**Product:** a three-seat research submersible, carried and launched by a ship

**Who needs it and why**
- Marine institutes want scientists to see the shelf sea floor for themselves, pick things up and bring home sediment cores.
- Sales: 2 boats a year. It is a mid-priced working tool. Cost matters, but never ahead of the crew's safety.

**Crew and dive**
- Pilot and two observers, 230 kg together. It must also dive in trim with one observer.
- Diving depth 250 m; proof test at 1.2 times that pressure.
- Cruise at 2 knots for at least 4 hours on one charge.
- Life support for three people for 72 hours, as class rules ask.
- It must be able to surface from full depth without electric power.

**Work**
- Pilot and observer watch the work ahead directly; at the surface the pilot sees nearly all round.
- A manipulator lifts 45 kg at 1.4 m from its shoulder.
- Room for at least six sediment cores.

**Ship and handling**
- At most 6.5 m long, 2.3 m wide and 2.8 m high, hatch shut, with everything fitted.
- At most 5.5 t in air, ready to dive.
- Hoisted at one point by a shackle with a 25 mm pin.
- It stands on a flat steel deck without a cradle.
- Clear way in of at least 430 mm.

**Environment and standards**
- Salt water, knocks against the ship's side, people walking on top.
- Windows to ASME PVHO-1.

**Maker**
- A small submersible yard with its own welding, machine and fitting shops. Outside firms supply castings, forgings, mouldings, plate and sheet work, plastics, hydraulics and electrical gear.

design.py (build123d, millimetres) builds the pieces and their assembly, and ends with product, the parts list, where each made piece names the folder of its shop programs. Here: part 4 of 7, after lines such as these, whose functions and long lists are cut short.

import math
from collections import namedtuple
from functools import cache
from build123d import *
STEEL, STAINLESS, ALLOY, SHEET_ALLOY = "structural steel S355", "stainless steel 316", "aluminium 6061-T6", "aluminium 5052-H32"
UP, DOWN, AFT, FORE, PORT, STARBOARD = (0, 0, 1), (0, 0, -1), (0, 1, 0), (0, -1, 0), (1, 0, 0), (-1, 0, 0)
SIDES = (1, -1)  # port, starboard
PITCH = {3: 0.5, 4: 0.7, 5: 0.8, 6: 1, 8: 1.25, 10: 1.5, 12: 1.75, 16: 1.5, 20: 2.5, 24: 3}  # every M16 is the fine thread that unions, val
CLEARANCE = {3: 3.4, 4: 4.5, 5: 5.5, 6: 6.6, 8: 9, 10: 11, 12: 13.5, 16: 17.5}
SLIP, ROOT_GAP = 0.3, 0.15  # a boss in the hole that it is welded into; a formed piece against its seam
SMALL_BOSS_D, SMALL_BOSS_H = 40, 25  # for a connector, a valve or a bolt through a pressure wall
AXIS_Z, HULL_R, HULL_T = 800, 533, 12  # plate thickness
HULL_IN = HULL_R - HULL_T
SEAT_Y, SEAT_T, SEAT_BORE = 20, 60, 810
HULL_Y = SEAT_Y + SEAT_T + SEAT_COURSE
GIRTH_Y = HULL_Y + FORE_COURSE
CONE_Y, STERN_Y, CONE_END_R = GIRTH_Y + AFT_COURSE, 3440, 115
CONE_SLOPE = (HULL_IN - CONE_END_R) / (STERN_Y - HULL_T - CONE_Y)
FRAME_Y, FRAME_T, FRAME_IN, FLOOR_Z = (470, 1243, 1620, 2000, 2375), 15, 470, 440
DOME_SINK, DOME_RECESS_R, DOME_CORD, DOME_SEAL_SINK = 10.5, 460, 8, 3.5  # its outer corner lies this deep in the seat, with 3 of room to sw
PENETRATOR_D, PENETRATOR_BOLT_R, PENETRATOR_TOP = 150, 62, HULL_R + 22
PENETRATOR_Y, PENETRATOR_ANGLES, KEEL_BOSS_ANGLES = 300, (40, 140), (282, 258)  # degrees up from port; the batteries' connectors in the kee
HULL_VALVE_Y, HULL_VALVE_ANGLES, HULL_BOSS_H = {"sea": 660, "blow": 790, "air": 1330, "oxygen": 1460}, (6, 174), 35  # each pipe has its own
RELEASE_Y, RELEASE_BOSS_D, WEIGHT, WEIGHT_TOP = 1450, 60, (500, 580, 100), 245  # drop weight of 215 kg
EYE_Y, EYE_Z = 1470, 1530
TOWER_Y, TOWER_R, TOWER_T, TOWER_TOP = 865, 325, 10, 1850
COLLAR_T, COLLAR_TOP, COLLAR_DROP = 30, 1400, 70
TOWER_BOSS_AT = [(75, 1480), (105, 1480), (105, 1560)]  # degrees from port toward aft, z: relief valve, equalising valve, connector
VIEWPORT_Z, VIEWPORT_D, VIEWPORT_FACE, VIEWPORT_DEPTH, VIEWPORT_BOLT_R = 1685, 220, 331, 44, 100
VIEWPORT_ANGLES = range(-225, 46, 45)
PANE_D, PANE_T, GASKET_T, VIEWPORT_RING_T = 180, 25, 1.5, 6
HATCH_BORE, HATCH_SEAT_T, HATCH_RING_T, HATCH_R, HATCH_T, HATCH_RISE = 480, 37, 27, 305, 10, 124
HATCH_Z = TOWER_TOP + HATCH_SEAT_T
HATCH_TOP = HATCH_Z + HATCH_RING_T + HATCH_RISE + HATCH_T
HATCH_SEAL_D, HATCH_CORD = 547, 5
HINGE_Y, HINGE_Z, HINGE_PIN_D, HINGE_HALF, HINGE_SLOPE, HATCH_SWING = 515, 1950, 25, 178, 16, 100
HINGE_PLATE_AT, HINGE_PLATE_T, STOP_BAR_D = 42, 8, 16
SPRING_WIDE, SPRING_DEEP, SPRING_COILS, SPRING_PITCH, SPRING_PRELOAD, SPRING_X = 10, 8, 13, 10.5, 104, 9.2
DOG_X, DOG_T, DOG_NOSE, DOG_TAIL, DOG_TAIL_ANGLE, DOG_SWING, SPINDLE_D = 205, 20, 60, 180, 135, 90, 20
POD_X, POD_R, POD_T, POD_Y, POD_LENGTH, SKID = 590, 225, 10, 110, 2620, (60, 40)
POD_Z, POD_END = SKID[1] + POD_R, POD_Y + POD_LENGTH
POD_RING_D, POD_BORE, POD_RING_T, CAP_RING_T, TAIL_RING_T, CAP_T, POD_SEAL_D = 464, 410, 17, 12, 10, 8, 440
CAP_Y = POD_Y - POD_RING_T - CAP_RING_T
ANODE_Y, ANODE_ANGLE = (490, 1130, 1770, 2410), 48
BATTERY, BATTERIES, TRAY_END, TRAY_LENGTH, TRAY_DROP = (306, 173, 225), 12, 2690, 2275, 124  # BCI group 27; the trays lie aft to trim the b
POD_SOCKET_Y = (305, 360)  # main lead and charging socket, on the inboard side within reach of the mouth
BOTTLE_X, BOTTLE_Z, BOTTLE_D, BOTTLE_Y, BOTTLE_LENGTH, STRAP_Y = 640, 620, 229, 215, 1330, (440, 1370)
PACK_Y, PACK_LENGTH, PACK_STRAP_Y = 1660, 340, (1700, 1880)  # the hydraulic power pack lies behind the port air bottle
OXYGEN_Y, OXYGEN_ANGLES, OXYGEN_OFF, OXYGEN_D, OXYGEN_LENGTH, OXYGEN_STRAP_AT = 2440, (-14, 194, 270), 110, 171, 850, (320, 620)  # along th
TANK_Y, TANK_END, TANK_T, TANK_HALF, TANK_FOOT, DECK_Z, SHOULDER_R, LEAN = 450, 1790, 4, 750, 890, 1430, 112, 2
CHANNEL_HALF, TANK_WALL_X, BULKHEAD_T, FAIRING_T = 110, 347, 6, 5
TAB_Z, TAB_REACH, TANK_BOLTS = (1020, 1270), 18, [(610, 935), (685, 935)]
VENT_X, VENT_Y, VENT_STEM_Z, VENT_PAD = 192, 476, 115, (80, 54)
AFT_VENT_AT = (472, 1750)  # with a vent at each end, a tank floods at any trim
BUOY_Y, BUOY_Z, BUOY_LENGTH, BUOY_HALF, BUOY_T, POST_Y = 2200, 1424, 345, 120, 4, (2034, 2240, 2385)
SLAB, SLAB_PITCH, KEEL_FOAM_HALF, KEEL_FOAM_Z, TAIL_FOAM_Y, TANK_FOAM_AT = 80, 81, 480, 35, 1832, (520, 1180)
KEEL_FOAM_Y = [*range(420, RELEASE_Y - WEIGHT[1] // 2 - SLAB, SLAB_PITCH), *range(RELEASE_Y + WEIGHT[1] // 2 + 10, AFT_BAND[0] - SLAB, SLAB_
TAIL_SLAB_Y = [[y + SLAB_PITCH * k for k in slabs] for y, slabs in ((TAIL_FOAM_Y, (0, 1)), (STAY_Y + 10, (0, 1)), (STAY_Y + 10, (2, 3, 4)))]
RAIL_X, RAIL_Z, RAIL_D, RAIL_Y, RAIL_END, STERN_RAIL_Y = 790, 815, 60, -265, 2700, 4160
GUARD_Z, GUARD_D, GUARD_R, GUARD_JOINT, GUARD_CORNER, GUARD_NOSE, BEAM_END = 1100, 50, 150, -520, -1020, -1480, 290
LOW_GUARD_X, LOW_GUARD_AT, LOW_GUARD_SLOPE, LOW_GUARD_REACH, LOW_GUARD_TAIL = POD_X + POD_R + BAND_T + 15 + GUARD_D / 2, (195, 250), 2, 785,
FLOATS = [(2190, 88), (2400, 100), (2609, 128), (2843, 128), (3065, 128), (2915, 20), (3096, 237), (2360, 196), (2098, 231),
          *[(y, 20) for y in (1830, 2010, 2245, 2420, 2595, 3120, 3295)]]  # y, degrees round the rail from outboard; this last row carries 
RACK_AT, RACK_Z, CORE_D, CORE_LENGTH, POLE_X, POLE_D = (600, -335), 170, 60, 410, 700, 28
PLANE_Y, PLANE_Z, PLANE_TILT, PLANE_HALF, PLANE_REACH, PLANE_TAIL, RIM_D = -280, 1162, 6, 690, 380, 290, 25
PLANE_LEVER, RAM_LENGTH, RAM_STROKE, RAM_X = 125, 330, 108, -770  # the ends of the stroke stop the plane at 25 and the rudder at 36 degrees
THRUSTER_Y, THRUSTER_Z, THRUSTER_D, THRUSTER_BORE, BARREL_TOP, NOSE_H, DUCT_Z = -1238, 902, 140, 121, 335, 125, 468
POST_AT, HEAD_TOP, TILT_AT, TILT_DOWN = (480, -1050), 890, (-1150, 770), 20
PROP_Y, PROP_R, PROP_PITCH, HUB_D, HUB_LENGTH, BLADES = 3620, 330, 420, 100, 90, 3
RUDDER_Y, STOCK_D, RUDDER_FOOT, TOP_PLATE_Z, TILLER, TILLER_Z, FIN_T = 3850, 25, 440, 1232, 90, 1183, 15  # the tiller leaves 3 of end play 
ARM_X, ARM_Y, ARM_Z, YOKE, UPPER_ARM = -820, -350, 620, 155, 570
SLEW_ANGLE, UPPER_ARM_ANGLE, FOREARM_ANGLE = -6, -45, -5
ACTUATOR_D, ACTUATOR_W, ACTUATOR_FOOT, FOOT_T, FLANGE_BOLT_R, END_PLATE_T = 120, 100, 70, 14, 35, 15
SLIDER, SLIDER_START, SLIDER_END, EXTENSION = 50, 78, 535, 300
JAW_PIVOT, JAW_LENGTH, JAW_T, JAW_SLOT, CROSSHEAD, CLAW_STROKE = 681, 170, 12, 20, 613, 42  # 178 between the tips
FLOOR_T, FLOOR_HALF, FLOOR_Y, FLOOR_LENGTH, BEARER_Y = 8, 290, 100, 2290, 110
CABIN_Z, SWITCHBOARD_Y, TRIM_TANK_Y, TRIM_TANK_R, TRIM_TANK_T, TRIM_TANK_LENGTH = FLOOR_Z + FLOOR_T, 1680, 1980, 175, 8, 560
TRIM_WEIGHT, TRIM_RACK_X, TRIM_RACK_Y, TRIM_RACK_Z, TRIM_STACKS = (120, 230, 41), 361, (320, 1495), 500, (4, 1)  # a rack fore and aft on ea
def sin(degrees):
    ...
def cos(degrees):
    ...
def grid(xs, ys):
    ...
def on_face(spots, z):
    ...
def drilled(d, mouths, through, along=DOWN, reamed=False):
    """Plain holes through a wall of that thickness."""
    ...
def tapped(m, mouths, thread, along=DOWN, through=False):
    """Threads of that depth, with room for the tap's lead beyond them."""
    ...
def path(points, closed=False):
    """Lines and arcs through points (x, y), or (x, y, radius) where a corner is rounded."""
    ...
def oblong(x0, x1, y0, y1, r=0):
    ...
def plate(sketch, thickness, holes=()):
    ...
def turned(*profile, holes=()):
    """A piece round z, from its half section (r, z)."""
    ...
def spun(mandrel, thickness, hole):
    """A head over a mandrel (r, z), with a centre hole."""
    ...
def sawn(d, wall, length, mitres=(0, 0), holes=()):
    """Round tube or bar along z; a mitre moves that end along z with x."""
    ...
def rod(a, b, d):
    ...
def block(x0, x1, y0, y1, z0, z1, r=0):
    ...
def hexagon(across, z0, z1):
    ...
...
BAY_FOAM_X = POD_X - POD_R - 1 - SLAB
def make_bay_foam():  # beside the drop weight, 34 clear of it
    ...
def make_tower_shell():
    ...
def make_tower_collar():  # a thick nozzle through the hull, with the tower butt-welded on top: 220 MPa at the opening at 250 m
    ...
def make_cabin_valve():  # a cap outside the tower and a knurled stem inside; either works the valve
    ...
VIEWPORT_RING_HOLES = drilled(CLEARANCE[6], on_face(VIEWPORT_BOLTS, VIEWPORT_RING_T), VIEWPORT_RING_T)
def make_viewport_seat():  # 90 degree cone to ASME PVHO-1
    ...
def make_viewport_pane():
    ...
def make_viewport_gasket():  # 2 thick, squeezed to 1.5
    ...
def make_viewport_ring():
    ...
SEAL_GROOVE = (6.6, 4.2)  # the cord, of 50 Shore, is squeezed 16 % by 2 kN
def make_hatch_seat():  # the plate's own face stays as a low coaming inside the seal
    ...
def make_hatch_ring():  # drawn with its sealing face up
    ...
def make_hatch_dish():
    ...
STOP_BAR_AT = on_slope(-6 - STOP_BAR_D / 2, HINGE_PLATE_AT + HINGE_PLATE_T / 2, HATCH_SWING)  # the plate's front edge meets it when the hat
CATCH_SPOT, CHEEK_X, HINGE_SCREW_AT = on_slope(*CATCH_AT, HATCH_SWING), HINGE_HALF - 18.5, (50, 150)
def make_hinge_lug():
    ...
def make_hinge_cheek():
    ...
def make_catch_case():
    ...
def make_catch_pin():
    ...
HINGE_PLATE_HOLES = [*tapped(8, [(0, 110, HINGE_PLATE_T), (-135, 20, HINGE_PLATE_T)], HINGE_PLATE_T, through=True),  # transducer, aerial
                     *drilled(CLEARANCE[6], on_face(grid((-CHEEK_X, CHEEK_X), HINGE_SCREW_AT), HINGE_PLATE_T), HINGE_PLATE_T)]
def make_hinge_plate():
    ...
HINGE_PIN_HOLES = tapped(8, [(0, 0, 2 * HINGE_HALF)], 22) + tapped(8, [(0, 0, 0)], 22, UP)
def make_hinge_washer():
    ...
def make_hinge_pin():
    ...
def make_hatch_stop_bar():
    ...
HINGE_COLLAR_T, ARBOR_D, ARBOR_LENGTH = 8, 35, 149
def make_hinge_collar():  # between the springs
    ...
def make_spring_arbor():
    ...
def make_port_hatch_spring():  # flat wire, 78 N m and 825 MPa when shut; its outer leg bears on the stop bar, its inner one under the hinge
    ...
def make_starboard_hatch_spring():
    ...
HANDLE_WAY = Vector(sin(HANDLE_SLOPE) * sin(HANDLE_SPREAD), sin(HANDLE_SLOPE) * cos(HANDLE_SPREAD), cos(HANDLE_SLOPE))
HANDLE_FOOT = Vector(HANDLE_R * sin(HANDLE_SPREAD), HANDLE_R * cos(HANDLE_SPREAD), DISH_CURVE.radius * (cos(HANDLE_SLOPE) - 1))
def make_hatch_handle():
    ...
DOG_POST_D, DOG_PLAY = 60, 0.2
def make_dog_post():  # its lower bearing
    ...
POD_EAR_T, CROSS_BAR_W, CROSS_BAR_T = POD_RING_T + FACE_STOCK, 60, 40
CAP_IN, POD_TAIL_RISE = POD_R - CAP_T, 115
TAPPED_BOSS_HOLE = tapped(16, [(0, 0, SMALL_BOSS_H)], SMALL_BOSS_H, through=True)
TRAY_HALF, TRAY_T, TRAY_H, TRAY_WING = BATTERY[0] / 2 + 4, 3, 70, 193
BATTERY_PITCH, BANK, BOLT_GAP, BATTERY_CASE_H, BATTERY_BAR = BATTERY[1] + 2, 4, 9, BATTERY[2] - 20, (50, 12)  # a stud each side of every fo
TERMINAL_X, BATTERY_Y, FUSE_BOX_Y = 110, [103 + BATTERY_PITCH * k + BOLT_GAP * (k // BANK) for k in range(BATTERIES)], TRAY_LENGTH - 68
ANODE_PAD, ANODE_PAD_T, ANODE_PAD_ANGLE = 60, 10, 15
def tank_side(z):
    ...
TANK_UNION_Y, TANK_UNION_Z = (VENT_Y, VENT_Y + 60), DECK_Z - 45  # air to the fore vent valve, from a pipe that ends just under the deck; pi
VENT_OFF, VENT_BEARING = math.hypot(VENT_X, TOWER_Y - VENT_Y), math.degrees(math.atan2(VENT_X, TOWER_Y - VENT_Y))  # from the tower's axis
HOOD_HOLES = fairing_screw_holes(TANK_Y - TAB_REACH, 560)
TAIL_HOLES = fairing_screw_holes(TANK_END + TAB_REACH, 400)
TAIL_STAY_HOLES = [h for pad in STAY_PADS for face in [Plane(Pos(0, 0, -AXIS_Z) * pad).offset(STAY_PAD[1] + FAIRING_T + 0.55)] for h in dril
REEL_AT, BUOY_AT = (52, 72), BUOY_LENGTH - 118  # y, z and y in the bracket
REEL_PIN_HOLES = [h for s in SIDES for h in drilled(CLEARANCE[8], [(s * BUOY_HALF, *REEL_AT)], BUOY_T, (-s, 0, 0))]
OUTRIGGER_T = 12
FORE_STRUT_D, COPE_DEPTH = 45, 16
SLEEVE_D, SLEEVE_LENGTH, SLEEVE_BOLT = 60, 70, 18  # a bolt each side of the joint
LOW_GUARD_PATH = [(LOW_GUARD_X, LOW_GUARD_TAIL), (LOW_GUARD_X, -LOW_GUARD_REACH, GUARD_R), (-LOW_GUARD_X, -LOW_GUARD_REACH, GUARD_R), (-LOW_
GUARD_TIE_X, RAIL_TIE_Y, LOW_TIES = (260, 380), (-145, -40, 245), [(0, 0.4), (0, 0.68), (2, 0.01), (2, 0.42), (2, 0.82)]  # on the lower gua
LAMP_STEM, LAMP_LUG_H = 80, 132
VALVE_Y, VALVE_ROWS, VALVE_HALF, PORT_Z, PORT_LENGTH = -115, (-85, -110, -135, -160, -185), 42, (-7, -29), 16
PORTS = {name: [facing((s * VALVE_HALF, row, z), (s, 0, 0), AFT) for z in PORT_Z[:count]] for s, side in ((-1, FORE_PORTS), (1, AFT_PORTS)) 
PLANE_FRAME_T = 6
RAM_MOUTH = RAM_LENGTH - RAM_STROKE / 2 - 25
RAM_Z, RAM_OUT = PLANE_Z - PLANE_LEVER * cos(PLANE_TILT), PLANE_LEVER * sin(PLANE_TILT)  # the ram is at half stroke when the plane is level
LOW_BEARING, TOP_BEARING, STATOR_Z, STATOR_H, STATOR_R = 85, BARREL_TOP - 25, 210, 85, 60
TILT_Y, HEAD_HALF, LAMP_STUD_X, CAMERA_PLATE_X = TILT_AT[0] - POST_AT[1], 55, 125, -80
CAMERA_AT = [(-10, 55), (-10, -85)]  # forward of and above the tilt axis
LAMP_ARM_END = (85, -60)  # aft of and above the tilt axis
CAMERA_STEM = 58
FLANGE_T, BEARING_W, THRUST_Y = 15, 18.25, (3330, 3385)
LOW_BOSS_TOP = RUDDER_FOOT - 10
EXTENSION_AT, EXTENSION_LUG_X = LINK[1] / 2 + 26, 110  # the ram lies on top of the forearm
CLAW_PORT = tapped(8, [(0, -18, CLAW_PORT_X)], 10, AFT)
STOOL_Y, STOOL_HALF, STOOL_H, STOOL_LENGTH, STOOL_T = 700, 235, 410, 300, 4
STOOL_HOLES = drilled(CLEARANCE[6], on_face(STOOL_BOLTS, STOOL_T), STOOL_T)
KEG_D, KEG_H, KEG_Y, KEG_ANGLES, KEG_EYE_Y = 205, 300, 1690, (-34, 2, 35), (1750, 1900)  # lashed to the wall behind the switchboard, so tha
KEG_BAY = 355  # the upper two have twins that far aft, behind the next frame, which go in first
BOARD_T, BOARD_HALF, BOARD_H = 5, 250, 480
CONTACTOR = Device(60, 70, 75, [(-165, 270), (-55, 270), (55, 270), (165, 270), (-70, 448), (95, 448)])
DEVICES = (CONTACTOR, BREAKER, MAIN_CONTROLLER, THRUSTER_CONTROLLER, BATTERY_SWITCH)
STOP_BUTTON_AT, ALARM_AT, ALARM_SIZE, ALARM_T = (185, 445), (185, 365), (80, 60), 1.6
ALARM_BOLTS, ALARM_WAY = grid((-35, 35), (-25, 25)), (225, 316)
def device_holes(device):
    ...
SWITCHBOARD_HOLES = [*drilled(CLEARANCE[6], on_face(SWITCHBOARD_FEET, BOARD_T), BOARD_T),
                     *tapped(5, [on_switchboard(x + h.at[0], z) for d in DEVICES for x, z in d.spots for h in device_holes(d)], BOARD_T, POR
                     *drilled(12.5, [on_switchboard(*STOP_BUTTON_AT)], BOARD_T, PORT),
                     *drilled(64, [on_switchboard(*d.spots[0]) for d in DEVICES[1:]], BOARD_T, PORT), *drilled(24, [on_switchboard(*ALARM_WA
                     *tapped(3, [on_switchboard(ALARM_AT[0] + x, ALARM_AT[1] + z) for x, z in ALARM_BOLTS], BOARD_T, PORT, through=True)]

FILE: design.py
SCRUBBER_AT = (-175, 1130)
SCRUBBER_HOLES = drilled(CLEARANCE[6], [(0, s * 92, 5) for s in SIDES], 5)


def make_scrubber():
    return unit(block(-30, 30, -104, 104, 0, 5, 10), turned((0, 0), (78, 0), (78, 260), (55, 275), (55, 340, 6), (0, 340)), holes=SCRUBBER_HOLES)


TRIM_IN, TRIM_END_RISE, TRIM_TANK_Z, TRIM_FOOT_Y = TRIM_TANK_R - TRIM_TANK_T, 90, 200, (2100, 2330)
TRIM_END_MANDREL = [(0, 0), (75, 0, 220), (TRIM_IN, 36, 36), (TRIM_IN, TRIM_END_RISE)]
TRIM_FOOT_HOLES = tapped(8, [(s * 110, 0, 7.5) for s in SIDES], 20, AFT)


def make_trim_tank_shell():
    return sawn(2 * TRIM_TANK_R, TRIM_TANK_T, TRIM_TANK_LENGTH)


def make_trim_tank_end():
    return spun(TRIM_END_MANDREL, TRIM_TANK_T, SMALL_BOSS_D + SLIP)


def make_trim_tank_foot():
    with BuildSketch() as sketch:
        Rectangle(270, 110, align=(Align.CENTER, Align.MIN))
        with Locations((0, TRIM_TANK_Z)):
            Circle(TRIM_TANK_R + 0.02, mode=Mode.SUBTRACT)
    return plate(sketch.sketch, 15, TRIM_FOOT_HOLES)


TRIM_POST_D, TRIM_POST_H, TRIM_POST_AT, TRIM_BRACKET_T = 16, 230, 75, 20  # the posts take five weights


def make_trim_bracket():
    with BuildSketch() as sketch:
        add(oblong(TRIM_RACK_X - TRIM_WEIGHT[0] / 2, HULL_R, FLOOR_Z - 50, TRIM_RACK_Z))
        with Locations((0, AXIS_Z)):
            Circle(HULL_IN - 0.05, mode=Mode.INTERSECT)
    return plate(sketch.sketch, TRIM_BRACKET_T)


def make_trim_post():
    return sawn(TRIM_POST_D, 0, TRIM_POST_H)


def make_trim_weight():
    wide, long, high = TRIM_WEIGHT
    return unit(block(-wide / 2, wide / 2, -long / 2, long / 2, 0, high, 12), holes=drilled(TRIM_POST_D + 2, [(0, s * TRIM_POST_AT, high) for s in SIDES], high))


def make_trim_collar():  # its lever draws it shut on the post
    return unit(washer(TRIM_POST_D, 36, 13), rod((-16, 13, 6.5), (26, 13, 6.5), 8), block(22, 28, -30, 17, 1.5, 11.5, 2))


def make_pipe_valve():  # an M16 x 1.5 stud and a lever
    return unit(rod((0, 0, -20), (0, 0, 0), 16), hexagon(27, 0, 55), block(-7, 7, 12, 30, 20, 34), block(-45, 7, 24, 30, 20, 34))


RESERVE_AT, TRIM_PUMP_AT = (-235, 2195), (220, 2195)  # either side of the trim tank
RESERVE_HOLES, TRIM_PUMP_HOLES = (drilled(CLEARANCE[6], on_face(grid((-25, 25), (-y, y)), 5), 5) for y in (160, 130))


def make_reserve_battery():
    return unit(block(-40, 40, -170, 170, 0, 5, 8), block(-52, 52, -150, 150, 0, 320, 8), block(-30, 30, -140, -60, 320, 345, 6), holes=RESERVE_HOLES)


def make_trim_pump():
    return unit(block(-40, 40, -140, 140, 0, 5, 8), block(-25, 25, -110, 110, 5, 30), rod((0, -120, 70), (0, 50, 70), 100), block(-45, 45, 50, 120, 25, 125, 8), holes=TRIM_PUMP_HOLES)


STOOL = Pos(0, STOOL_Y, CABIN_Z)
SWITCHBOARD = Pos(BOARD_HALF, SWITCHBOARD_Y, CABIN_Z) * Rot(0, 0, 90)
SCRUBBER, RESERVE, TRIM_PUMP = (Pos(*at, CABIN_Z) for at in (SCRUBBER_AT, RESERVE_AT, TRIM_PUMP_AT))
FLOOR_FIXINGS = [([STOOL], STOOL_HOLES), ([SWITCHBOARD], SWITCHBOARD_HOLES[:3]), ([SCRUBBER], SCRUBBER_HOLES), ([RESERVE], RESERVE_HOLES), ([TRIM_PUMP], TRIM_PUMP_HOLES)]
CABIN_SCREWS = [at for places, holes in FLOOR_FIXINGS for at in at_holes(places, holes)]
FLOOR_HOLES = drilled(CLEARANCE[6], [(s * FLOOR_SCREW_X, y + FRAME_T / 2, FLOOR_T) for y in (*FRAME_Y, BEARER_Y) for s in SIDES], FLOOR_T)
FLOOR_TANK_HOLES = drilled(CLEARANCE[8], [(s * 110, y + 7.5, 0) for y in TRIM_FOOT_Y for s in SIDES], FLOOR_T, UP)
FLOOR_TAPPINGS = tapped(6, [(at.position.X, at.position.Y, FLOOR_T) for at in CABIN_SCREWS], FLOOR_T, through=True)
FLOOR_CABLE_WAYS = [(s * 110, SWITCHBOARD_Y + 32) for s in SIDES]
LID, LID_Y, LEDGE = (400, 260), (PENETRATOR_Y, RELEASE_Y), (40, 6)  # over the keel's connectors and over the release handle


def make_floor():
    with BuildSketch() as sketch:
        add(oblong(-FLOOR_HALF, FLOOR_HALF, FLOOR_Y, FLOOR_Y + FLOOR_LENGTH + 15, 20))
        with Locations(*[(0, y) for y in LID_Y]):
            RectangleRounded(*LID, 20, mode=Mode.SUBTRACT)
        with Locations(*FLOOR_CABLE_WAYS):
            SlotOverall(150, 44, mode=Mode.SUBTRACT)
    return plate(sketch.sketch, FLOOR_T, FLOOR_HOLES + FLOOR_TANK_HOLES + FLOOR_TAPPINGS)


def make_floor_lid():  # lifts out by its finger holes
    with BuildSketch() as sketch:
        RectangleRounded(LID[0] - 3, LID[1] - 3, 19)
        with Locations((-40, 0), (40, 0)):
            Circle(14, mode=Mode.SUBTRACT)
    return plate(sketch.sketch, FLOOR_T)


def make_floor_ledge():
    return plate(oblong(-LEDGE[0] / 2, LEDGE[0] / 2, -LID[1] / 2 - 25, LID[1] / 2 + 25, 5), LEDGE[1])


# ---------------------------------------------------------------- Places

HULL_AXIS, SHAFT = Pos(0, 0, AXIS_Z), aftward(0, 0, AXIS_Z)
FRAMES = [across(y + FRAME_T, 0, AXIS_Z) for y in FRAME_Y]
DOME_RING = across(SEAT_Y, 0, AXIS_Z)


def through_hull(y, angle, r):
    return facing((r * cos(angle), y, AXIS_Z + r * sin(angle)), (cos(angle), 0, sin(angle)), AFT)


PENETRATORS = [through_hull(PENETRATOR_Y, a, PENETRATOR_TOP) for a in PENETRATOR_ANGLES]
KEEL_BOSSES = [through_hull(PENETRATOR_Y, a, HULL_R + 5 - SMALL_BOSS_H) for a in KEEL_BOSS_ANGLES]
FEEDS, KEEL_FEEDS = at_holes(PENETRATORS, CONNECTOR_HOLES), at_holes(KEEL_BOSSES, TAPPED_BOSS_HOLE)
HULL_BOSSES = {(line, s): through_hull(y, a, HULL_R + 8 - HULL_BOSS_H) for line, y in HULL_VALVE_Y.items() for s, a in zip(SIDES, HULL_VALVE_ANGLES)}
OUTLET_TURNS = {"sea": (180, 180), "blow": (90, -90), "air": (-90, 90), "oxygen": (-90, 90)}  # port and starboard, from aft
HULL_UNIONS = {key: at * Pos(0, 0, HULL_BOSS_H) for key, at in HULL_BOSSES.items()}
HULL_VALVES = {(line, s): at * Rot(180, 0, 0) * Rot(0, 0, OUTLET_TURNS[line][s < 0]) for (line, s), at in HULL_BOSSES.items()}
RELEASE, DROP_WEIGHT = Pos(0, RELEASE_Y, WEIGHT_TOP), Pos(0, RELEASE_Y, WEIGHT_TOP - WEIGHT[2])
TOWER = Pos(0, TOWER_Y, 0)
VIEWPORTS = [*[TOWER * facing((VIEWPORT_FACE * cos(a), VIEWPORT_FACE * sin(a), VIEWPORT_Z), (cos(a), sin(a), 0), UP) for a in VIEWPORT_ANGLES], TOWER * Pos(0, 0, HATCH_TOP + 10)]
VIEWPORT_RINGS = [at * Pos(0, 0, GASKET_T) for at in VIEWPORTS]
TOWER_BOSSES = [TOWER * Rot(0, 0, a) * facing((TOWER_R + 5 - SMALL_BOSS_H, 0, z), PORT, UP) for a, z in TOWER_BOSS_AT]
TOWER_FITTINGS = at_holes(TOWER_BOSSES, TAPPED_BOSS_HOLE)
HINGE = Pos(0, HINGE_Y, HINGE_Z)
HINGE_PLATE = HINGE * Rot(HINGE_SLOPE, 0, 0) * Pos(0, 0, HINGE_PLATE_AT)
HINGE_PIN = HINGE * lengthwise(-HINGE_HALF)
HATCH_SPRINGS = [HINGE * lengthwise(s * SPRING_X) for s in SIDES]
CATCH = HINGE * lengthwise(HINGE_HALF, *CATCH_SPOT)
TRANSDUCER, AERIAL = (HINGE_PLATE * Pos(h.at) for h in HINGE_PLATE_HOLES[:2])
DOGS = [TOWER * Rot(0, 0, a) * Pos(DOG_X, 0, TOWER_TOP - DOG_T) for a in (0, 180)]
PODS = [Pos(s * POD_X, 0, POD_Z) for s in SIDES]
NOSES, POD_TAILS = [at * aftward(CAP_Y - ROOT_GAP - CAP_IN) for at in PODS], [at * across(POD_END + TAIL_RING_T + POD_TAIL_RISE) for at in PODS]
BOSS_IN_HEAD = Pos(0, 0, 12) * Rot(180, 0, 0)  # a boss stands 5 proud of a spun head
CROSS_BARS = [at * across(POD_Y - POD_EAR_T) for at in PODS]
TRAYS = [at * Pos(0, TRAY_END, -TRAY_DROP) * Rot(0, 0, 180) for at in PODS]  # the fuse box is in front
INBOARD = (180, 0)
SIDE_BOSSES = [pod * facing((-s * (POD_R - POD_T), y, 0), (-s, 0, 0), UP) for y in POD_SOCKET_Y for s, pod in zip(SIDES, PODS)]
POD_SOCKETS = at_holes(SIDE_BOSSES, TAPPED_BOSS_HOLE)
ANODE_PADS = [pod * across(y + ANODE_PAD / 2) * Rot(0, 0, a - ANODE_PAD_ANGLE / 2) for a, pod in zip((ANODE_ANGLE, 180 - ANODE_ANGLE), PODS) for y in ANODE_Y]
BOTTLES = [aftward(0, s * BOTTLE_X, BOTTLE_Z) for s in SIDES]
POWER_PACK = BOTTLES[0] * Pos(0, 0, PACK_Y)
BATTERY_BARS = [at * Pos(0, 0, TRAY_T + BATTERY_CASE_H) for at in TRAYS]
OXYGEN_AT = [through_hull(OXYGEN_Y, a, cone_radius(OXYGEN_Y)) * Rot(0, math.degrees(math.atan(CONE_SLOPE)), 0) * facing((0, 0, OXYGEN_OFF), PORT, UP) for a in OXYGEN_ANGLES]


def side_by_side(ys, thickness):
    """Cross plates at those stations: all to port, then all to starboard."""
    return [both_sides(y, thickness)[k] for k in (0, 1) for y in ys]


def tail_slabs(shape):
    return side_by_side(TAIL_SLAB_Y[shape], SLAB)


TANK_BOLT_SEATS = [facing((s * x, y, z), way) for s in SIDES for y, way in ((TANK_Y - OUTRIGGER_T, FORE), (TANK_END + OUTRIGGER_T, AFT)) for x, z in TANK_BOLTS]
FAIRING_SCREWS = [HULL_AXIS * facing(h.at, -Vector(h.along), AFT) for h in HOOD_HOLES[:3] + TAIL_HOLES[:3] + HOOD_HOLES[3:] + TAIL_HOLES[3:]]
STAY_SCREWS = at_holes([HULL_AXIS], TAIL_STAY_HOLES)
VENTS = [Pos(s * VENT_X, VENT_Y, DECK_Z) * Rot(0, 0, s * VENT_BEARING) for s in SIDES]
AFT_VENTS = [Pos(s * AFT_VENT_AT[0], AFT_VENT_AT[1], DECK_Z - TANK_T) for s in SIDES]
TANK_UNIONS = [facing((s * TANK_WALL_X, y, TANK_UNION_Z), (-s, 0, 0), AFT) for y in TANK_UNION_Y for s in SIDES]
TANK_FOAM = [Pos(s * tank_side(TANK_FOAM_AT[1]), *TANK_FOAM_AT) * Rot(0, -s * (90 + LEAN), 0) * Pos(0, 0, TANK_T) for s in SIDES]
BUOY_BRACKET = Pos(0, BUOY_Y, BUOY_Z)
REEL, BUOY = BUOY_BRACKET * lengthwise(0, *REEL_AT), BUOY_BRACKET * Pos(0, BUOY_AT, BUOY_T)
SLEEVES = [aftward(GUARD_JOINT - SLEEVE_LENGTH / 2, s * RAIL_X, GUARD_Z) for s in SIDES]
LOW_GUARD = Pos(0, *LOW_GUARD_AT) * Rot(LOW_GUARD_SLOPE, 0, 0)
GUARD_LEG = Vector(RAIL_X, GUARD_CORNER - GUARD_NOSE)
GUARD_TIES = [*[facing(Vector(0, GUARD_NOSE, GUARD_Z) + GUARD_LEG * (x / RAIL_X), GUARD_LEG) for x in GUARD_TIE_X],
              *[LOW_GUARD * facing(leg @ t, leg % t) for k, t in LOW_TIES for leg in [path(LOW_GUARD_PATH)[k]]]]
FLOAT_RAYS = [Pos(s * RAIL_X, y, RAIL_Z) * facing((0, 0, 0), (s * cos(a), 0, sin(a)), (-s * sin(a), 0, cos(a))) for s in SIDES for y, a in FLOATS]
RAIL_CAP, RACK = across(RAIL_Y), Pos(*RACK_AT, 0)
LAMP_LUGS = [LOW_GUARD * lengthwise(LOW_GUARD_X - 5, -565, GUARD_D / 2), facing((FORE_STRUT_D / 2 - RAIL_X, -255, 920), PORT, UP)]
VALVES = lengthwise(RAIL_X - 3, VALVE_Y, GUARD_Z - GUARD_D / 2)
PLANE = Pos(0, PLANE_Y, PLANE_Z) * Rot(-PLANE_TILT, 0, 0)
PLANE_TOP = PLANE * Pos(0, 0, PLANE_FRAME_T / 2)
PILLOWS = [lengthwise(s * RAIL_X - 12.5, PLANE_Y, PLANE_Z) for s in SIDES]
RAMS = [facing((RAM_X, PLANE_Y + RAM_LENGTH, RAM_Z), PORT, FORE), facing((TILLER, RUDDER_Y - RAM_LENGTH, TILLER_Z + 18), UP, AFT)]  # plane, rudder
RAM_EYES = [at * Pos(RAM_LENGTH + out, 0, 0) for at, out in zip(RAMS, (RAM_OUT, 0))]
RAM_PINS = [RAMS[0] * Pos(0, 0, 8), RAM_EYES[0] * Rot(180, 0, 0) * Pos(0, 0, 8), RAMS[1] * Pos(0, 0, 8), RAM_EYES[1] * Pos(0, 0, 8)]
THRUSTER = Pos(0, THRUSTER_Y, THRUSTER_Z)
THRUSTER_BARREL, THRUSTER_LUG = THRUSTER * Pos(0, 0, 12), lengthwise(-5)
THRUSTER_BEARINGS = [THRUSTER * Pos(0, 0, z) for z in (LOW_BEARING, TOP_BEARING)]
POST = Pos(*POST_AT, 0)
TILT = POST * Pos(0, TILT_Y, TILT_AT[1]) * Rot(TILT_DOWN, 0, 0)
CAMERA_PLATE = TILT * facing((CAMERA_PLATE_X, 0, 0), STARBOARD, FORE)
CAMERAS = [TILT * facing((CAMERA_PLATE_X - 6 - CAMERA_STEM, -ahead, above), FORE, PORT) for ahead, above in CAMERA_AT]
LAMP_ARM = TILT * lengthwise(LAMP_STUD_X)
LAMPS = [LAMP_LUGS[0] * facing((0, LAMP_LUG_H, -LAMP_STEM), STARBOARD, UP), LAMP_LUGS[1] * facing((0, LAMP_LUG_H, 10 + LAMP_STEM), AFT, DOWN), LAMP_ARM * facing((*LAMP_ARM_END, 6 + LAMP_STEM), STARBOARD, DOWN)]
THRUST_BEARINGS = [SHAFT * Pos(0, 0, THRUST_Y[0] + BEARING_W) * Rot(180, 0, 0), SHAFT * Pos(0, 0, THRUST_Y[1])]
HUB_END = PROP_Y + HUB_LENGTH
TOP_PLATE = Pos(0, 0, TOP_PLATE_Z)
RUDDER_BOSSES = [Pos(0, RUDDER_Y, LOW_BOSS_TOP - 32), Pos(0, RUDDER_Y, TOP_PLATE_Z) * Rot(180, 0, 0)]
ARM_ROOT = Pos(ARM_X, ARM_Y, ARM_Z)
TURRET = ARM_ROOT * Rot(0, 0, SLEW_ANGLE)
SHOULDER = TURRET * Pos(YOKE, 0, 0) * Rot(90, 0, 0)
UPPER = SHOULDER * Rot(0, 0, UPPER_ARM_ANGLE)
ELBOW = UPPER * Pos(UPPER_ARM, 0, 0)
FOREARM = ELBOW * Rot(0, 0, FOREARM_ANGLE - UPPER_ARM_ANGLE)
ALONG_FOREARM = FOREARM * lengthwise(0)
EXTENSION_RAM = ALONG_FOREARM * Pos(EXTENSION_AT, 0, 0)
WRIST = ALONG_FOREARM * Pos(0, 0, SLIDER_END)
END_PLATES = [at * facing((-ACTUATOR_FOOT, 0, 0), STARBOARD, AFT) for at in (SHOULDER, ELBOW)]


def astride(joint, half):
    """A piece on each side of a joint, that far from its middle."""
    return [joint * Pos(0, 0, half), joint * Rot(180, 0, 0) * Pos(0, 0, half)]


YOKE_CHEEKS, LINK_CHEEKS = astride(TURRET, ACTUATOR_W / 2), astride(UPPER, ACTUATOR_W / 2) + astride(FOREARM, ACTUATOR_W / 2)
GRIP = FOREARM * Rot(-90, 0, 0)  # the jaws open sideways, to take an upright core tube
CLAW, CLAW_NIPPLE = GRIP * Pos(JAW_PIVOT, 0, 0), at_holes([ALONG_FOREARM], CLAW_PORT)[0]

FLOOR, TRIM_TANK = Pos(0, 0, FLOOR_Z), aftward(TRIM_TANK_Y, 0, CABIN_Z + TRIM_TANK_Z)
TRIM_ENDS = [TRIM_TANK * Pos(0, 0, -TRIM_END_RISE), TRIM_TANK * Pos(0, 0, TRIM_TANK_LENGTH + TRIM_END_RISE) * Rot(180, 0, 0)]
HEAD_BOSSES = [at * BOSS_IN_HEAD for at in POD_TAILS + TRIM_ENDS]
GAS_PANELS, WALL_BOXES = [FRAMES[1] * at for at in WALL_PANELS[:2]], [FRAMES[2] * WALL_PANELS[k] for k in (0, 1, 5)]  # junction box, telephone, radio
AIR_PANEL, MONITOR = FRAMES[2] * WALL_PANELS[4], FRAMES[0] * Rot(0, 180, 0)
PILOT_PANELS = [FRAMES[0] * at * Pos(0, 0, -FRAME_T) * Rot(0, 180, 0) for at in WALL_PANELS[:4]]  # instruments, joysticks, switches, ballast valves
INSTRUMENTS, JOYSTICKS, SWITCHES, BALLAST = PILOT_PANELS
TRIM_RACKS = [(Pos(s * TRIM_RACK_X, y, TRIM_RACK_Z), count) for s in SIDES for y, count in zip(TRIM_RACK_Y, TRIM_STACKS)]
KEG_RAYS = [HULL_AXIS * Pos(0, aft, 0) * facing((0, 0, 0), (-s * cos(a), 0, -sin(a)), AFT) for aft, angles in ((KEG_BAY, KEG_ANGLES[2:]), (0, KEG_ANGLES)) for s in SIDES for a in angles]  # x runs aft, z in from the wall


def in_panel(panel, *spots):
    return [panel * Pos(*at, 5) for at in spots]


def on_board(*spots):
    return [across(SWITCHBOARD_Y - BOARD_T, x, CABIN_Z + z) for x, z in spots]


ALARM, CONTACTORS = on_board(ALARM_AT)[0], [aftward(SWITCHBOARD_Y, x, CABIN_Z + z) for x, z in CONTACTOR.spots]
DEVICE_SCREWS = [*at_holes(CONTACTORS, device_holes(CONTACTOR)), *[at for d in DEVICES[1:] for at in at_holes(on_board(*d.spots), device_holes(d))]]


# ---------------------------------------------------------------- Words for the parts list and the order of assembly

YELLOW, IVORY, BLACK, GREY, BRIGHT = "#f5c211 paint", "#e6e2d4 paint", "black paint", "light grey paint", "stainless steel"
RUBBER, RED, CABLE_YELLOW, STEEL_PIPE = "black rubber", "red plastic", "yellow plastic", "stainless steel"
KEEL, CROWN, SKINS = ("Fore keel plate", "Aft keel plate"), ("Fore crown plate", "Aft crown plate"), ("Port tank skin", "Starboard tank skin")
WALLS, SPRINGS = ("Port tank wall", "Starboard tank wall"), ("Port hatch spring", "Starboard hatch spring")
TAIL_FOAM, HOOD_FOAM = ("Fore tail foam", "Middle tail foam", "Aft tail foam"), ("Fore hood foam", "Aft hood foam")
STANDOFFS = ("Hood crown post", "Hood shoulder post", "Hood side post", "Tail side post", "Tail end post", "Tail crown post")
THROUGH_BOW = 3800
PLACED, MIDDLE = {}, {}


def copies(name, piece, *places):
    PLACED[name], middle = places, piece.bounding_box(optimal=False).center()
    MIDDLE.update({f"{name}-{k}": Vector(spot(at, middle)) for k, at in enumerate(places, 1)})
    return [at * piece for at in places]


def spot(place, local=(0, 0, 0)):
    return [round(v, 3) for v in (place * Pos(local)).position]


def way(place, local=UP):
    return [round(v, 11) + 0.0 for v in (place * Pos(local)).position - place.position]


def every(*names):
    """All copies of those pieces; a copy's name stands for itself."""
    return [copy for name in names for copy in (every(*name) if not isinstance(name, str) else some(name, 1, len(PLACED[name])) if name in PLACED else [name])]


def some(name, first, last):
    return [f"{name}-{k}" for k in range(first, last + 1)]


def made(material, finish, *names, **more):
    return {name: {"folder": name.lower().replace(" ", "_"), "material": material, "finish": finish, **more} for name in names}


def standard(size, *names):
    return {name: {"bought": size, "material": STAINLESS, "finish": BRIGHT} for name in names}


def bought(what, finish, grams, material, *threads):
    return {"bought": what, "finish": finish, "grams": grams, "material": material, "threads": list(threads)}


def stud(m, z0, z1):
    return {"male": True, "d": m, "pitch": PITCH[m], "from": [0, 0, z0], "to": [0, 0, z1]}


def socket(m, mouth, end, pitch=None):
    return {"male": False, "d": m, "pitch": pitch or PITCH[m], "from": list(mouth), "to": list(end)}


def sockets(holes):
    return [socket(h.tap, h.at, Vector(h.at) + Vector(h.along) * h.thread) for h in holes if h.tap]


def join(how, pieces, *others):
    """Each copy of the pieces to the nearest copy of each of the others."""
    return [[copy, min(every(other), key=lambda name: (MIDDLE[name] - MIDDLE[copy]).length), how] for copy in every(pieces) for other in others]


def weld(pieces, *others):  # arc welds
    return join("weld", pieces, *others)


def stacked_weights():
    """The lowest trim weight of a rack lies on its two brackets, each other one on the weight under it."""
    weights, joins = every("Trim weight"), []
    for k, weight in enumerate(weights):
        brackets = sorted(every("Trim bracket"), key=lambda name: (MIDDLE[name] - MIDDLE[weight]).length)[:2]
        joins += [[weight, under, "rests"] for under in (brackets if MIDDLE[weight].Z < TRIM_RACK_Z + TRIM_WEIGHT[2] else [weights[k - 1]])]
    return joins


def hinge(name, on, moves, place, **more):
    return {"name": name, "type": "hinge", "on": on, "moves": moves, "at": spot(place), "axis": way(place), **more}


def slide(name, on, moves, place, **more):
    return {**hinge(name, on, moves, place, **more), "type": "slide"}


def drive(joint, fixed, moving, rated, peak, speed):
    return {"joint": joint, "by": [fixed, moving], "rated": rated, "peak": peak, "speed": speed}


def cable(d, finish, *points):
    """Points on the hull, or (body, point); at each the cable runs from the one before toward the next, and straight out of a plug."""
    held = [p if isinstance(p[0], str) else ("hull", p) for p in points]
    spots = [Vector(*at[:3]) for _, at in held]
    ways = [(after - before).normalized() for before, after in zip([spots[0], *spots], [*spots[1:], spots[-1]])]
    for k, sense in ((0, 1), (-1, -1)):
        if len(held[k][1]) > 3:
            ways[k] = Vector(*held[k][1][3:]) * sense
    return {"d": d, "finish": finish, "through": [[body, list(at[:3]), list(along)] for (body, at), along in zip(held, ways)]}


def on(body, *points):
    return [(body, at) for at in points]


def plug(place, tip=42):
    return (*spot(place, (0, 0, tip)), *way(place, UP if tip > 0 else DOWN))


def arch(a, b, high):
    return [a, ((a[0] + b[0]) / 2, (a[1] + b[1]) / 2, a[2] + high), b]


def terminal(k, side):
    return (side * TERMINAL_X, BATTERY_Y[k], TRAY_T + BATTERY[2])


def lead_to_fuses(k, side, lane):
    x, y, z = terminal(k, side)
    return [(x, y, z), ((x + lane) / 2, y + 20, z + 60 - 3 * k), (lane, y + 100 - 3 * k, z + 65 - 3 * k), (lane, FUSE_BOX_Y - 55 + k, z + 45 - 2 * k), (lane, FUSE_BOX_Y, TRAY_T + 122, *DOWN)]


def behind(*points):
    """Points (x, height above the floor, distance behind the switchboard)."""
    return [(x, SWITCHBOARD_Y + back, CABIN_Z + z) for x, z, back in points]


def post(device, dx=0, dz=0):
    """A terminal in the back of a device, through its cable way."""
    x, z = device.spots[0]
    return (*behind((x + dx, z + dz, -BOARD_T))[0], *AFT)


def boot(k, side):
    return plug(CONTACTORS[k] * Pos(15 * side, 0, 0), 97)


def coil(k, angle):
    """Where the coil's lead enters the side of a contactor."""
    x, z = CONTACTOR.spots[k]
    return (*behind((x + CONTACTOR.wide / 2 * cos(angle), z + CONTACTOR.wide / 2 * sin(angle), 12))[0], cos(angle), 0, sin(angle))


def from_switches(k):
    """From the junction box aft over the corner of the switchboard."""
    return [spot(WALL_BOXES[0], (-5 - 8 * k, -140, 55)), (258 + 3 * k, 1590, 945 - 4 * k), (205 + 8 * k, 1660, 958), *behind((172 + 18 * k, 497, 35 + 8 * k))]


def over_board(x):
    return behind((x, BOARD_H - 15, 45), (x, BOARD_H + 45, 10), (x, BOARD_H + 75, -50))


def from_reserve(k):
    """From the reserve battery forward over the switchboard."""
    x = RESERVE_AT[0] - 20 + 10 * k
    return [plug(RESERVE * Pos(x - RESERVE_AT[0], -100, 0), 345), (x + 55, 2030, 900), (x + 75, 1750, 975), (x + 60, 1640, 990)]


def back_of(panel, at):
    return plug(panel * Pos(*at), -7)


def link(panel, a, b):
    """A pipe between two fittings, behind their panel."""
    return [back_of(panel, a), spot(panel, ((a[0] + b[0]) / 2, (a[1] + b[1]) / 2, -40)), back_of(panel, b)]


LANES = {"power": (0, 22), "probe": (-24, 14), "trim water": (0, -15)}  # outboard and up, in the frames' cable ways


def under_floor(side, lane, frames):
    """Aft through that many frames."""
    return [(side * (110 + LANES[lane][0]), y + off, 370 + LANES[lane][1]) for y in FRAME_Y[:frames] for off in (-30, 45)]


def from_keel(k, lane):
    """Up from a connector in the keel, and aft under the floor to the switchboard."""
    x, y, _ = spot(KEEL_FEEDS[k], (0, 0, -85))
    return [plug(KEEL_FEEDS[k], -42), (x + SIDES[k] * LANES[lane][0] / 2, y + 25, 343 + LANES[lane][1]), *under_floor(SIDES[k], lane, 3)]


def outlet(line, side):
    return plug(HULL_VALVES[line, side] * HULL_VALVE_OUTLET)


def round_the_wall(y, *angles):
    return [(495 * cos(a), y, AXIS_Z + 495 * sin(a)) for a in angles]


def to_union(line, side):
    """Into a union on the hull, from aft and below."""
    y = HULL_VALVE_Y[line]
    return [(side * 635, y + 70, 830), (side * 620, y + 10, 860), plug(HULL_UNIONS[line, side])]


def over_bottle(x):
    """Aft under the outrigger, above the port air bottle."""
    return [(x, 380, 760), (x, 470, 750), (x, 1480, 750)]


def alarm_lead(k):
    """From a plug of the alarm board through its way in the switchboard."""
    x, z = (ALARM_AT[0] - 17 + 15 * k, ALARM_AT[1] - 22) if k < 3 else (ALARM_AT[0] - 32, ALARM_AT[1])  # three probes, and the supply
    u, v = ALARM_WAY[0] + 6 * cos(90 * k), ALARM_WAY[1] + 6 * sin(90 * k)
    return behind((x, z, -BOARD_T - 8 - ALARM_T), (x + 12, z - 5, -42), (u - 8, v + 3, -40), (u, v, -12), (u, v, 8))


POD_PROBE_WAY = [(0, FUSE_BOX_Y + 55, 95), (0, TRAY_LENGTH + 15, 92), (0, TRAY_LENGTH + 45, 50), (0, TRAY_LENGTH + 55, TRAY_DROP + POD_T - POD_R)]  # from the fuse box over the tray's end


def probe_lead(k):
    """And down behind it through the floor."""
    return [*alarm_lead(k), *behind((228, 280, 22 + 6 * k), (200, 150, 26 + 6 * k), (172, 30, 24 + 6 * k), (165, -15, 24 + 6 * k))]


def port(name, k, out=0):
    return plug(VALVES * PORTS[name][k], PORT_LENGTH) if not out else spot(VALVES * PORTS[name][k], (0, 0, PORT_LENGTH + out))


def pilot(side, z):
    """A port in the inboard side of a fore vent valve; the oil goes on from there to the aft one."""
    return plug(VENTS[side < 0] * facing((0, 0, z), (-side, 0, 0)), 17)


ARM_HOSE_WAY = [(610, -225, 925), (330, -235, 770), (125, -220, 575), (-60, -215, 355), (-250, -215, 265), (-460, -215, 380), (-600, -225, 460), (-715, -250, 465)]
RUDDER_PIPE_WAY = [(742, 250, 790), (739, 440, 748), (739, 540, 748), (739, 1700, 750), (739, 1800, 752), (715, 1900, 780), (630, 2010, 825), (565, 2140, 850), (556, 2380, 852), (442, 2700, 850), (282, 3100, 850), (200, 3310, 885)]
OXYGEN_PIPE_WAY = [(280, 3312, 712), (258, 3295, 665), (285, 3170, 622), (410, 2830, 575), (505, 2480, 552), (530, 2300, 620), (545, 2020, 735), (548, 1900, 750), (550, 1790, 750), (565, 1680, 768)]
RAM_PORTS = (55, RAM_MOUTH - 15)
PLANE_PIPE_ENDS, RUDDER_PIPE_ENDS = [(-560, -162 - 8 * k, 930) for k in (0, 1)], [(160 - 9 * k, 3410, 1000) for k in (0, 1)]  # the rams swing, so slack hoses go on from here


def arm_hose(n, name, k):
    """One of a bundle of nine, from the valve block under the dome to the slew actuator."""
    y, z, end = 8 * (n % 3 - 1), 10 * (1 - n // 3), ARM_X + 7 * (4 - n)
    return [port(name, k), port(name, k, 18), (725, -208 - 7 * k, port(name, k)[2] - 4), *[(a, b + y, c + z) for a, b, c in ARM_HOSE_WAY], (end + 15, -290, 505 + z), (end, ARM_Y + 62, ARM_Z - 42, *DOWN)]


def to_feed(k):
    """Along the cabin's crown, inside the frames, to a fore penetrator."""
    side, lane = (1, 14 * k) if k < 4 else (-1, 14 * (7 - k))
    return [(side * (200 - lane), 1450, 1130), (side * (290 - lane), 1200, 1130), (side * (290 - lane), 470, 1090), (side * (300 - lane), 350, 1065), plug(FEEDS[k], -42)]


def from_feed(k):
    """From a fore penetrator down inside the hood, and forward under its edge."""
    side, lane = (1, 15 * k) if k < 4 else (-1, 30)
    return [plug(FEEDS[k]), (side * (545 + lane), 325, 1240 - lane), (side * (600 + lane), 345, 1130), (side * (590 + lane), 355, 950), (side * (600 + lane), 290, 830), (side * (610 + lane), 0, 825)]


def coming(source, travel, path):
    return {"path": path} if path else {"from": list(source), "travel": travel} if source else {}


def put(pieces, source=None, travel=300, path=None):
    return [{"put": every(pieces), **coming(source, travel, path)}]


def group(name, steps, source=None, travel=300, path=None):
    return [{"group": name, "steps": steps}, {"put": [f"@{name}"], **coming(source, travel, path)}]


def by_way(pieces, way_of, travel):
    lots = {}
    for copy in every(pieces):
        lots.setdefault(tuple(way_of(copy)), []).append(copy)
    return [step for source, lot in lots.items() for step in put(lot, source, travel)]


def fit(pieces, travel=200, local=UP):
    """Each copy comes along its own axis."""
    return by_way(pieces, lambda copy: way(PLACED[copy.rpartition("-")[0]][int(copy.rpartition("-")[2]) - 1], local), travel)


def sides(pieces, down=0.0):
    """Each copy comes from outboard."""
    return by_way(pieces, lambda copy: (math.copysign(1, MIDDLE[copy].X), 0, -down), 400)


def from_wall(side, off=-60):
    return [(0, off, 0), (-side * 280, 0, 0), (0, -THROUGH_BOW, 0)]


def from_crown(off):
    return [(0, off, 0), (0, 0, -280), (0, -THROUGH_BOW, 0)]


def keg_way(at):
    """Up beside the switchboard, in over it, and forward."""
    side, high = math.copysign(1, at.X), max(at.Z, 900)
    return [(side * 310 - at.X, 0, high - at.Z), (-side * 165, 0, 1045 - high), (0, -THROUGH_BOW, 0)]


def off_the_rack(at):
    return [(0, 0, 830 - at.Z), (-math.copysign(250, at.X), -60, 0), (0, -THROUGH_BOW, 0)]


HATCH_WINDOW, HATCH_WINDOW_SCREWS = [f"Viewport {part}-8" for part in ("seat", "pane", "gasket", "ring")], some("Viewport screw", 85, 96)
UNDOGGED = {"port dog": DOG_SWING, "starboard dog": DOG_SWING}

if __name__ == "__main__":
    assembly = Compound(children=[
        # Pressure hull
        *copies("Fore keel plate", make_fore_keel_plate(), across(GIRTH_Y, 0, AXIS_Z) * Rot(0, 0, 180)),  # Fore keel plate
        *copies("Aft keel plate", make_aft_keel_plate(), across(CONE_Y, 0, AXIS_Z) * Rot(0, 0, 180)),  # Aft keel plate
        *copies("Fore crown plate", make_fore_crown_plate(), across(GIRTH_Y, 0, AXIS_Z)),  # Fore crown plate
        *copies("Aft crown plate", make_aft_crown_plate(), across(CONE_Y, 0, AXIS_Z)),  # Aft crown plate
        *copies("Ring frame", make_ring_frame(), *FRAMES),  # Ring frame
        *copies("Floor bearer", make_floor_bearer(), across(BEARER_Y + FRAME_T, 0, AXIS_Z)),  # Floor bearer
        *copies("Tail cone", make_tail_cone(), across(STERN_Y - HULL_T, 0, AXIS_Z)),  # Tail cone
        *copies("Seat course", make_seat_course(), *[across(HULL_Y, 0, AXIS_Z) * Rot(0, 0, -90 * s) for s in SIDES]),  # Seat course
        *copies("Dome seat", make_dome_seat(), across(SEAT_Y + SEAT_T, 0, AXIS_Z)),  # Dome seat
        *copies("Dome", make_dome(), across(SEAT_Y + DOME_SINK + DOME_EDGE_RISE, 0, AXIS_Z)),  # Dome
        *copies("Dome seal", o_ring(905, DOME_CORD), across(SEAT_Y + DOME_SEAL_SINK, 0, AXIS_Z)),  # Dome seal
        *copies("Dome ring", make_dome_ring(), DOME_RING),  # Dome ring
        *copies("Dome screw", cap_screw(10, 40), *at_holes([DOME_RING], DOME_RING_HOLES)),  # Dome screw
        *copies("Penetrator boss", make_penetrator_boss(), *PENETRATORS),  # Penetrator boss
        *copies("Penetrator plate", make_penetrator_plate(), *PENETRATORS),  # Penetrator plate
        *copies("Penetrator seal", o_ring(85, 3), *[at * Pos(0, 0, -10) for at in PENETRATORS]),  # Penetrator seal
        *copies("Penetrator screw", cap_screw(8, 30), *at_holes(PENETRATORS, PENETRATOR_HOLES)),  # Penetrator screw
        *copies("Hull connector", make_connector(), *FEEDS, *KEEL_FEEDS),  # Hull connector
        *copies("Hull boss", make_hull_boss(), *HULL_BOSSES.values()),  # Hull boss
        *copies("Hull union", make_union(PORT_STUD), *HULL_UNIONS.values()),  # Hull union
        *copies("Hull valve", make_hull_valve(), *HULL_VALVES.values()),  # Hull valve
        *copies("Lift eye", make_lift_eye(), lengthwise(-12.5, EYE_Y, AXIS_Z + HULL_R)),  # Lift eye
        *copies("Release boss", make_release_boss(), RELEASE * Pos(0, 0, RELEASE_BOSS_Z)),  # Release boss
        *copies("Release bush", make_release_bush(), *astride(RELEASE * Pos(0, 0, RELEASE_BOSS_Z + RELEASE_BOSS_H / 2), RELEASE_BOSS_H / 2)),  # Release bush
        *copies("Release shaft", make_release_shaft(), RELEASE),  # Release shaft
        *copies("Release seal", o_ring(25, 3), RELEASE * Pos(0, 0, RELEASE_SEAL_Z)),  # Release seal
        *copies("Release clip", make_release_clip(), RELEASE * Pos(0, 0, RELEASE_CLIP_Z)),  # Release clip
        *copies("Release handle", make_release_handle(), RELEASE * lengthwise(-RELEASE_HANDLE_LENGTH / 2, 0, RELEASE_HANDLE_Z)),  # Release handle
        *copies("Release toggle", grooved_pin(TOGGLE_D, TOGGLE_LENGTH), RELEASE * lengthwise(-TOGGLE_LENGTH / 2, 0, -TOGGLE_D / 2)),  # Release toggle
        *copies("Weight hanger", make_weight_hanger(), RELEASE),  # Weight hanger
        *copies("Drop weight", make_drop_weight(), DROP_WEIGHT),  # Drop weight
        *copies("Weight screw", cap_screw(10, 110), *at_holes([DROP_WEIGHT], WEIGHT_HOLES)),  # Weight screw
        *copies("Weight chock", make_weight_chock(), *[across(RELEASE_Y + s * CHOCK_AT + CHOCK_T / 2) for s in SIDES]),  # Weight chock
        *copies("Weight pad", make_weight_pad(), *[RELEASE * Pos(s * WEIGHT_PAD_X, aft * CHOCK_AT, -PAD_SQUEEZE) for aft, s in grid(SIDES, SIDES)]),  # Weight pad
        *copies("Weight guide", make_weight_guide(), *[RELEASE * Pos(*at, -GUIDE_PIN_IN) for at in GUIDE_PIN_AT]),  # Weight guide
        *copies("Keel foam", make_keel_foam(), *[across(y + SLAB) for y in KEEL_FOAM_Y]),  # Keel foam
        *copies("Bay foam", make_bay_foam(), lengthwise(BAY_FOAM_X), lengthwise(-BAY_FOAM_X - SLAB)),  # Bay foam
        # Tower and hatch
        *copies("Tower shell", make_tower_shell(), TOWER * Pos(0, 0, TOWER_TOP) * Rot(0, 0, 90)),  # Tower shell
        *copies("Tower collar", make_tower_collar(), TOWER * Pos(0, 0, COLLAR_TOP) * Rot(0, 0, 90)),  # Tower collar
        *copies("Cabin relief valve", make_cabin_valve(), TOWER_FITTINGS[0]),  # Cabin relief valve
        *copies("Equalising valve", make_cabin_valve(), TOWER_FITTINGS[1]),  # Equalising valve
        *copies("Tower connector", make_connector(), TOWER_FITTINGS[2]),  # Tower connector
        *copies("Viewport seat", make_viewport_seat(), *VIEWPORTS),  # Viewport seat
        *copies("Viewport pane", make_viewport_pane(), *VIEWPORTS),  # Viewport pane
        *copies("Viewport gasket", make_viewport_gasket(), *VIEWPORTS),  # Viewport gasket
        *copies("Viewport ring", make_viewport_ring(), *VIEWPORT_RINGS),  # Viewport ring
        *copies("Viewport screw", cap_screw(6, 20), *at_holes(VIEWPORT_RINGS, VIEWPORT_RING_HOLES)),  # Viewport screw
        *copies("Hatch seat", make_hatch_seat(), TOWER * Pos(0, 0, TOWER_TOP)),  # Hatch seat
        *copies("Hatch seal", o_ring(HATCH_SEAL_D - HATCH_CORD, HATCH_CORD), TOWER * Pos(0, 0, HATCH_Z - SEAL_GROOVE[1] / 2)),  # Hatch seal
        *copies("Hatch ring", make_hatch_ring(), TOWER * Pos(0, 0, HATCH_Z + HATCH_RING_T) * Rot(0, 180, 0)),  # Hatch ring
        *copies("Hatch dish", make_hatch_dish(), TOWER * Pos(0, 0, HATCH_TOP - HATCH_T) * Rot(180, 0, 0)),  # Hatch dish
        *copies("Hinge lug", make_hinge_lug(), *[HINGE * lengthwise(s * (HINGE_HALF - 6) - 6) for s in SIDES]),  # Hinge lug
        *copies("Hinge cheek", make_hinge_cheek(), *[HINGE * lengthwise(s * CHEEK_X - 6) for s in SIDES]),  # Hinge cheek
        *copies("Hinge plate", make_hinge_plate(), HINGE_PLATE),  # Hinge plate
        *copies("Hinge plate screw", cap_screw(6, 20), *at_holes([HINGE_PLATE], HINGE_PLATE_HOLES[2:])),  # Hinge plate screw
        *copies("Hinge pin", make_hinge_pin(), HINGE_PIN),  # Hinge pin
        *copies("Hinge washer", make_hinge_washer(), *at_holes([HINGE_PIN], HINGE_PIN_HOLES), *at_holes([BUOY_BRACKET], REEL_PIN_HOLES)),  # Hinge washer
        *copies("Hinge screw", cap_screw(8, 20), *at_holes([HINGE_PIN], HINGE_PIN_HOLES, 3)),  # Hinge screw
        *copies("Hatch stop bar", make_hatch_stop_bar(), HINGE * lengthwise(-HINGE_HALF, *STOP_BAR_AT)),  # Hatch stop bar
        *copies("Port hatch spring", make_port_hatch_spring(), HATCH_SPRINGS[0]),  # Port hatch spring
        *copies("Starboard hatch spring", make_starboard_hatch_spring(), HATCH_SPRINGS[1]),  # Starboard hatch spring
        *copies("Spring arbor", make_spring_arbor(), *[HINGE * facing((s * HINGE_COLLAR_T / 2, 0, 0), (s, 0, 0)) for s in SIDES]),  # Spring arbor
        *copies("Hinge collar", make_hinge_collar(), HINGE * lengthwise(-HINGE_COLLAR_T / 2)),  # Hinge collar
        *copies("Catch case", make_catch_case(), CATCH),  # Catch case
        *copies("Catch pin", make_catch_pin(), CATCH),  # Catch pin
        *copies("Hatch handle", make_hatch_handle(), facing((0, TOWER_Y + HANDLE_FOOT.Y, HATCH_TOP + HANDLE_FOOT.Z), Vector(PORT).cross(HANDLE_WAY), PORT)),  # Hatch handle
        *copies("Dog post", make_dog_post(), *[at * Pos(0, 0, DOG_T + DOG_PLAY) for at in DOGS]),  # Dog post
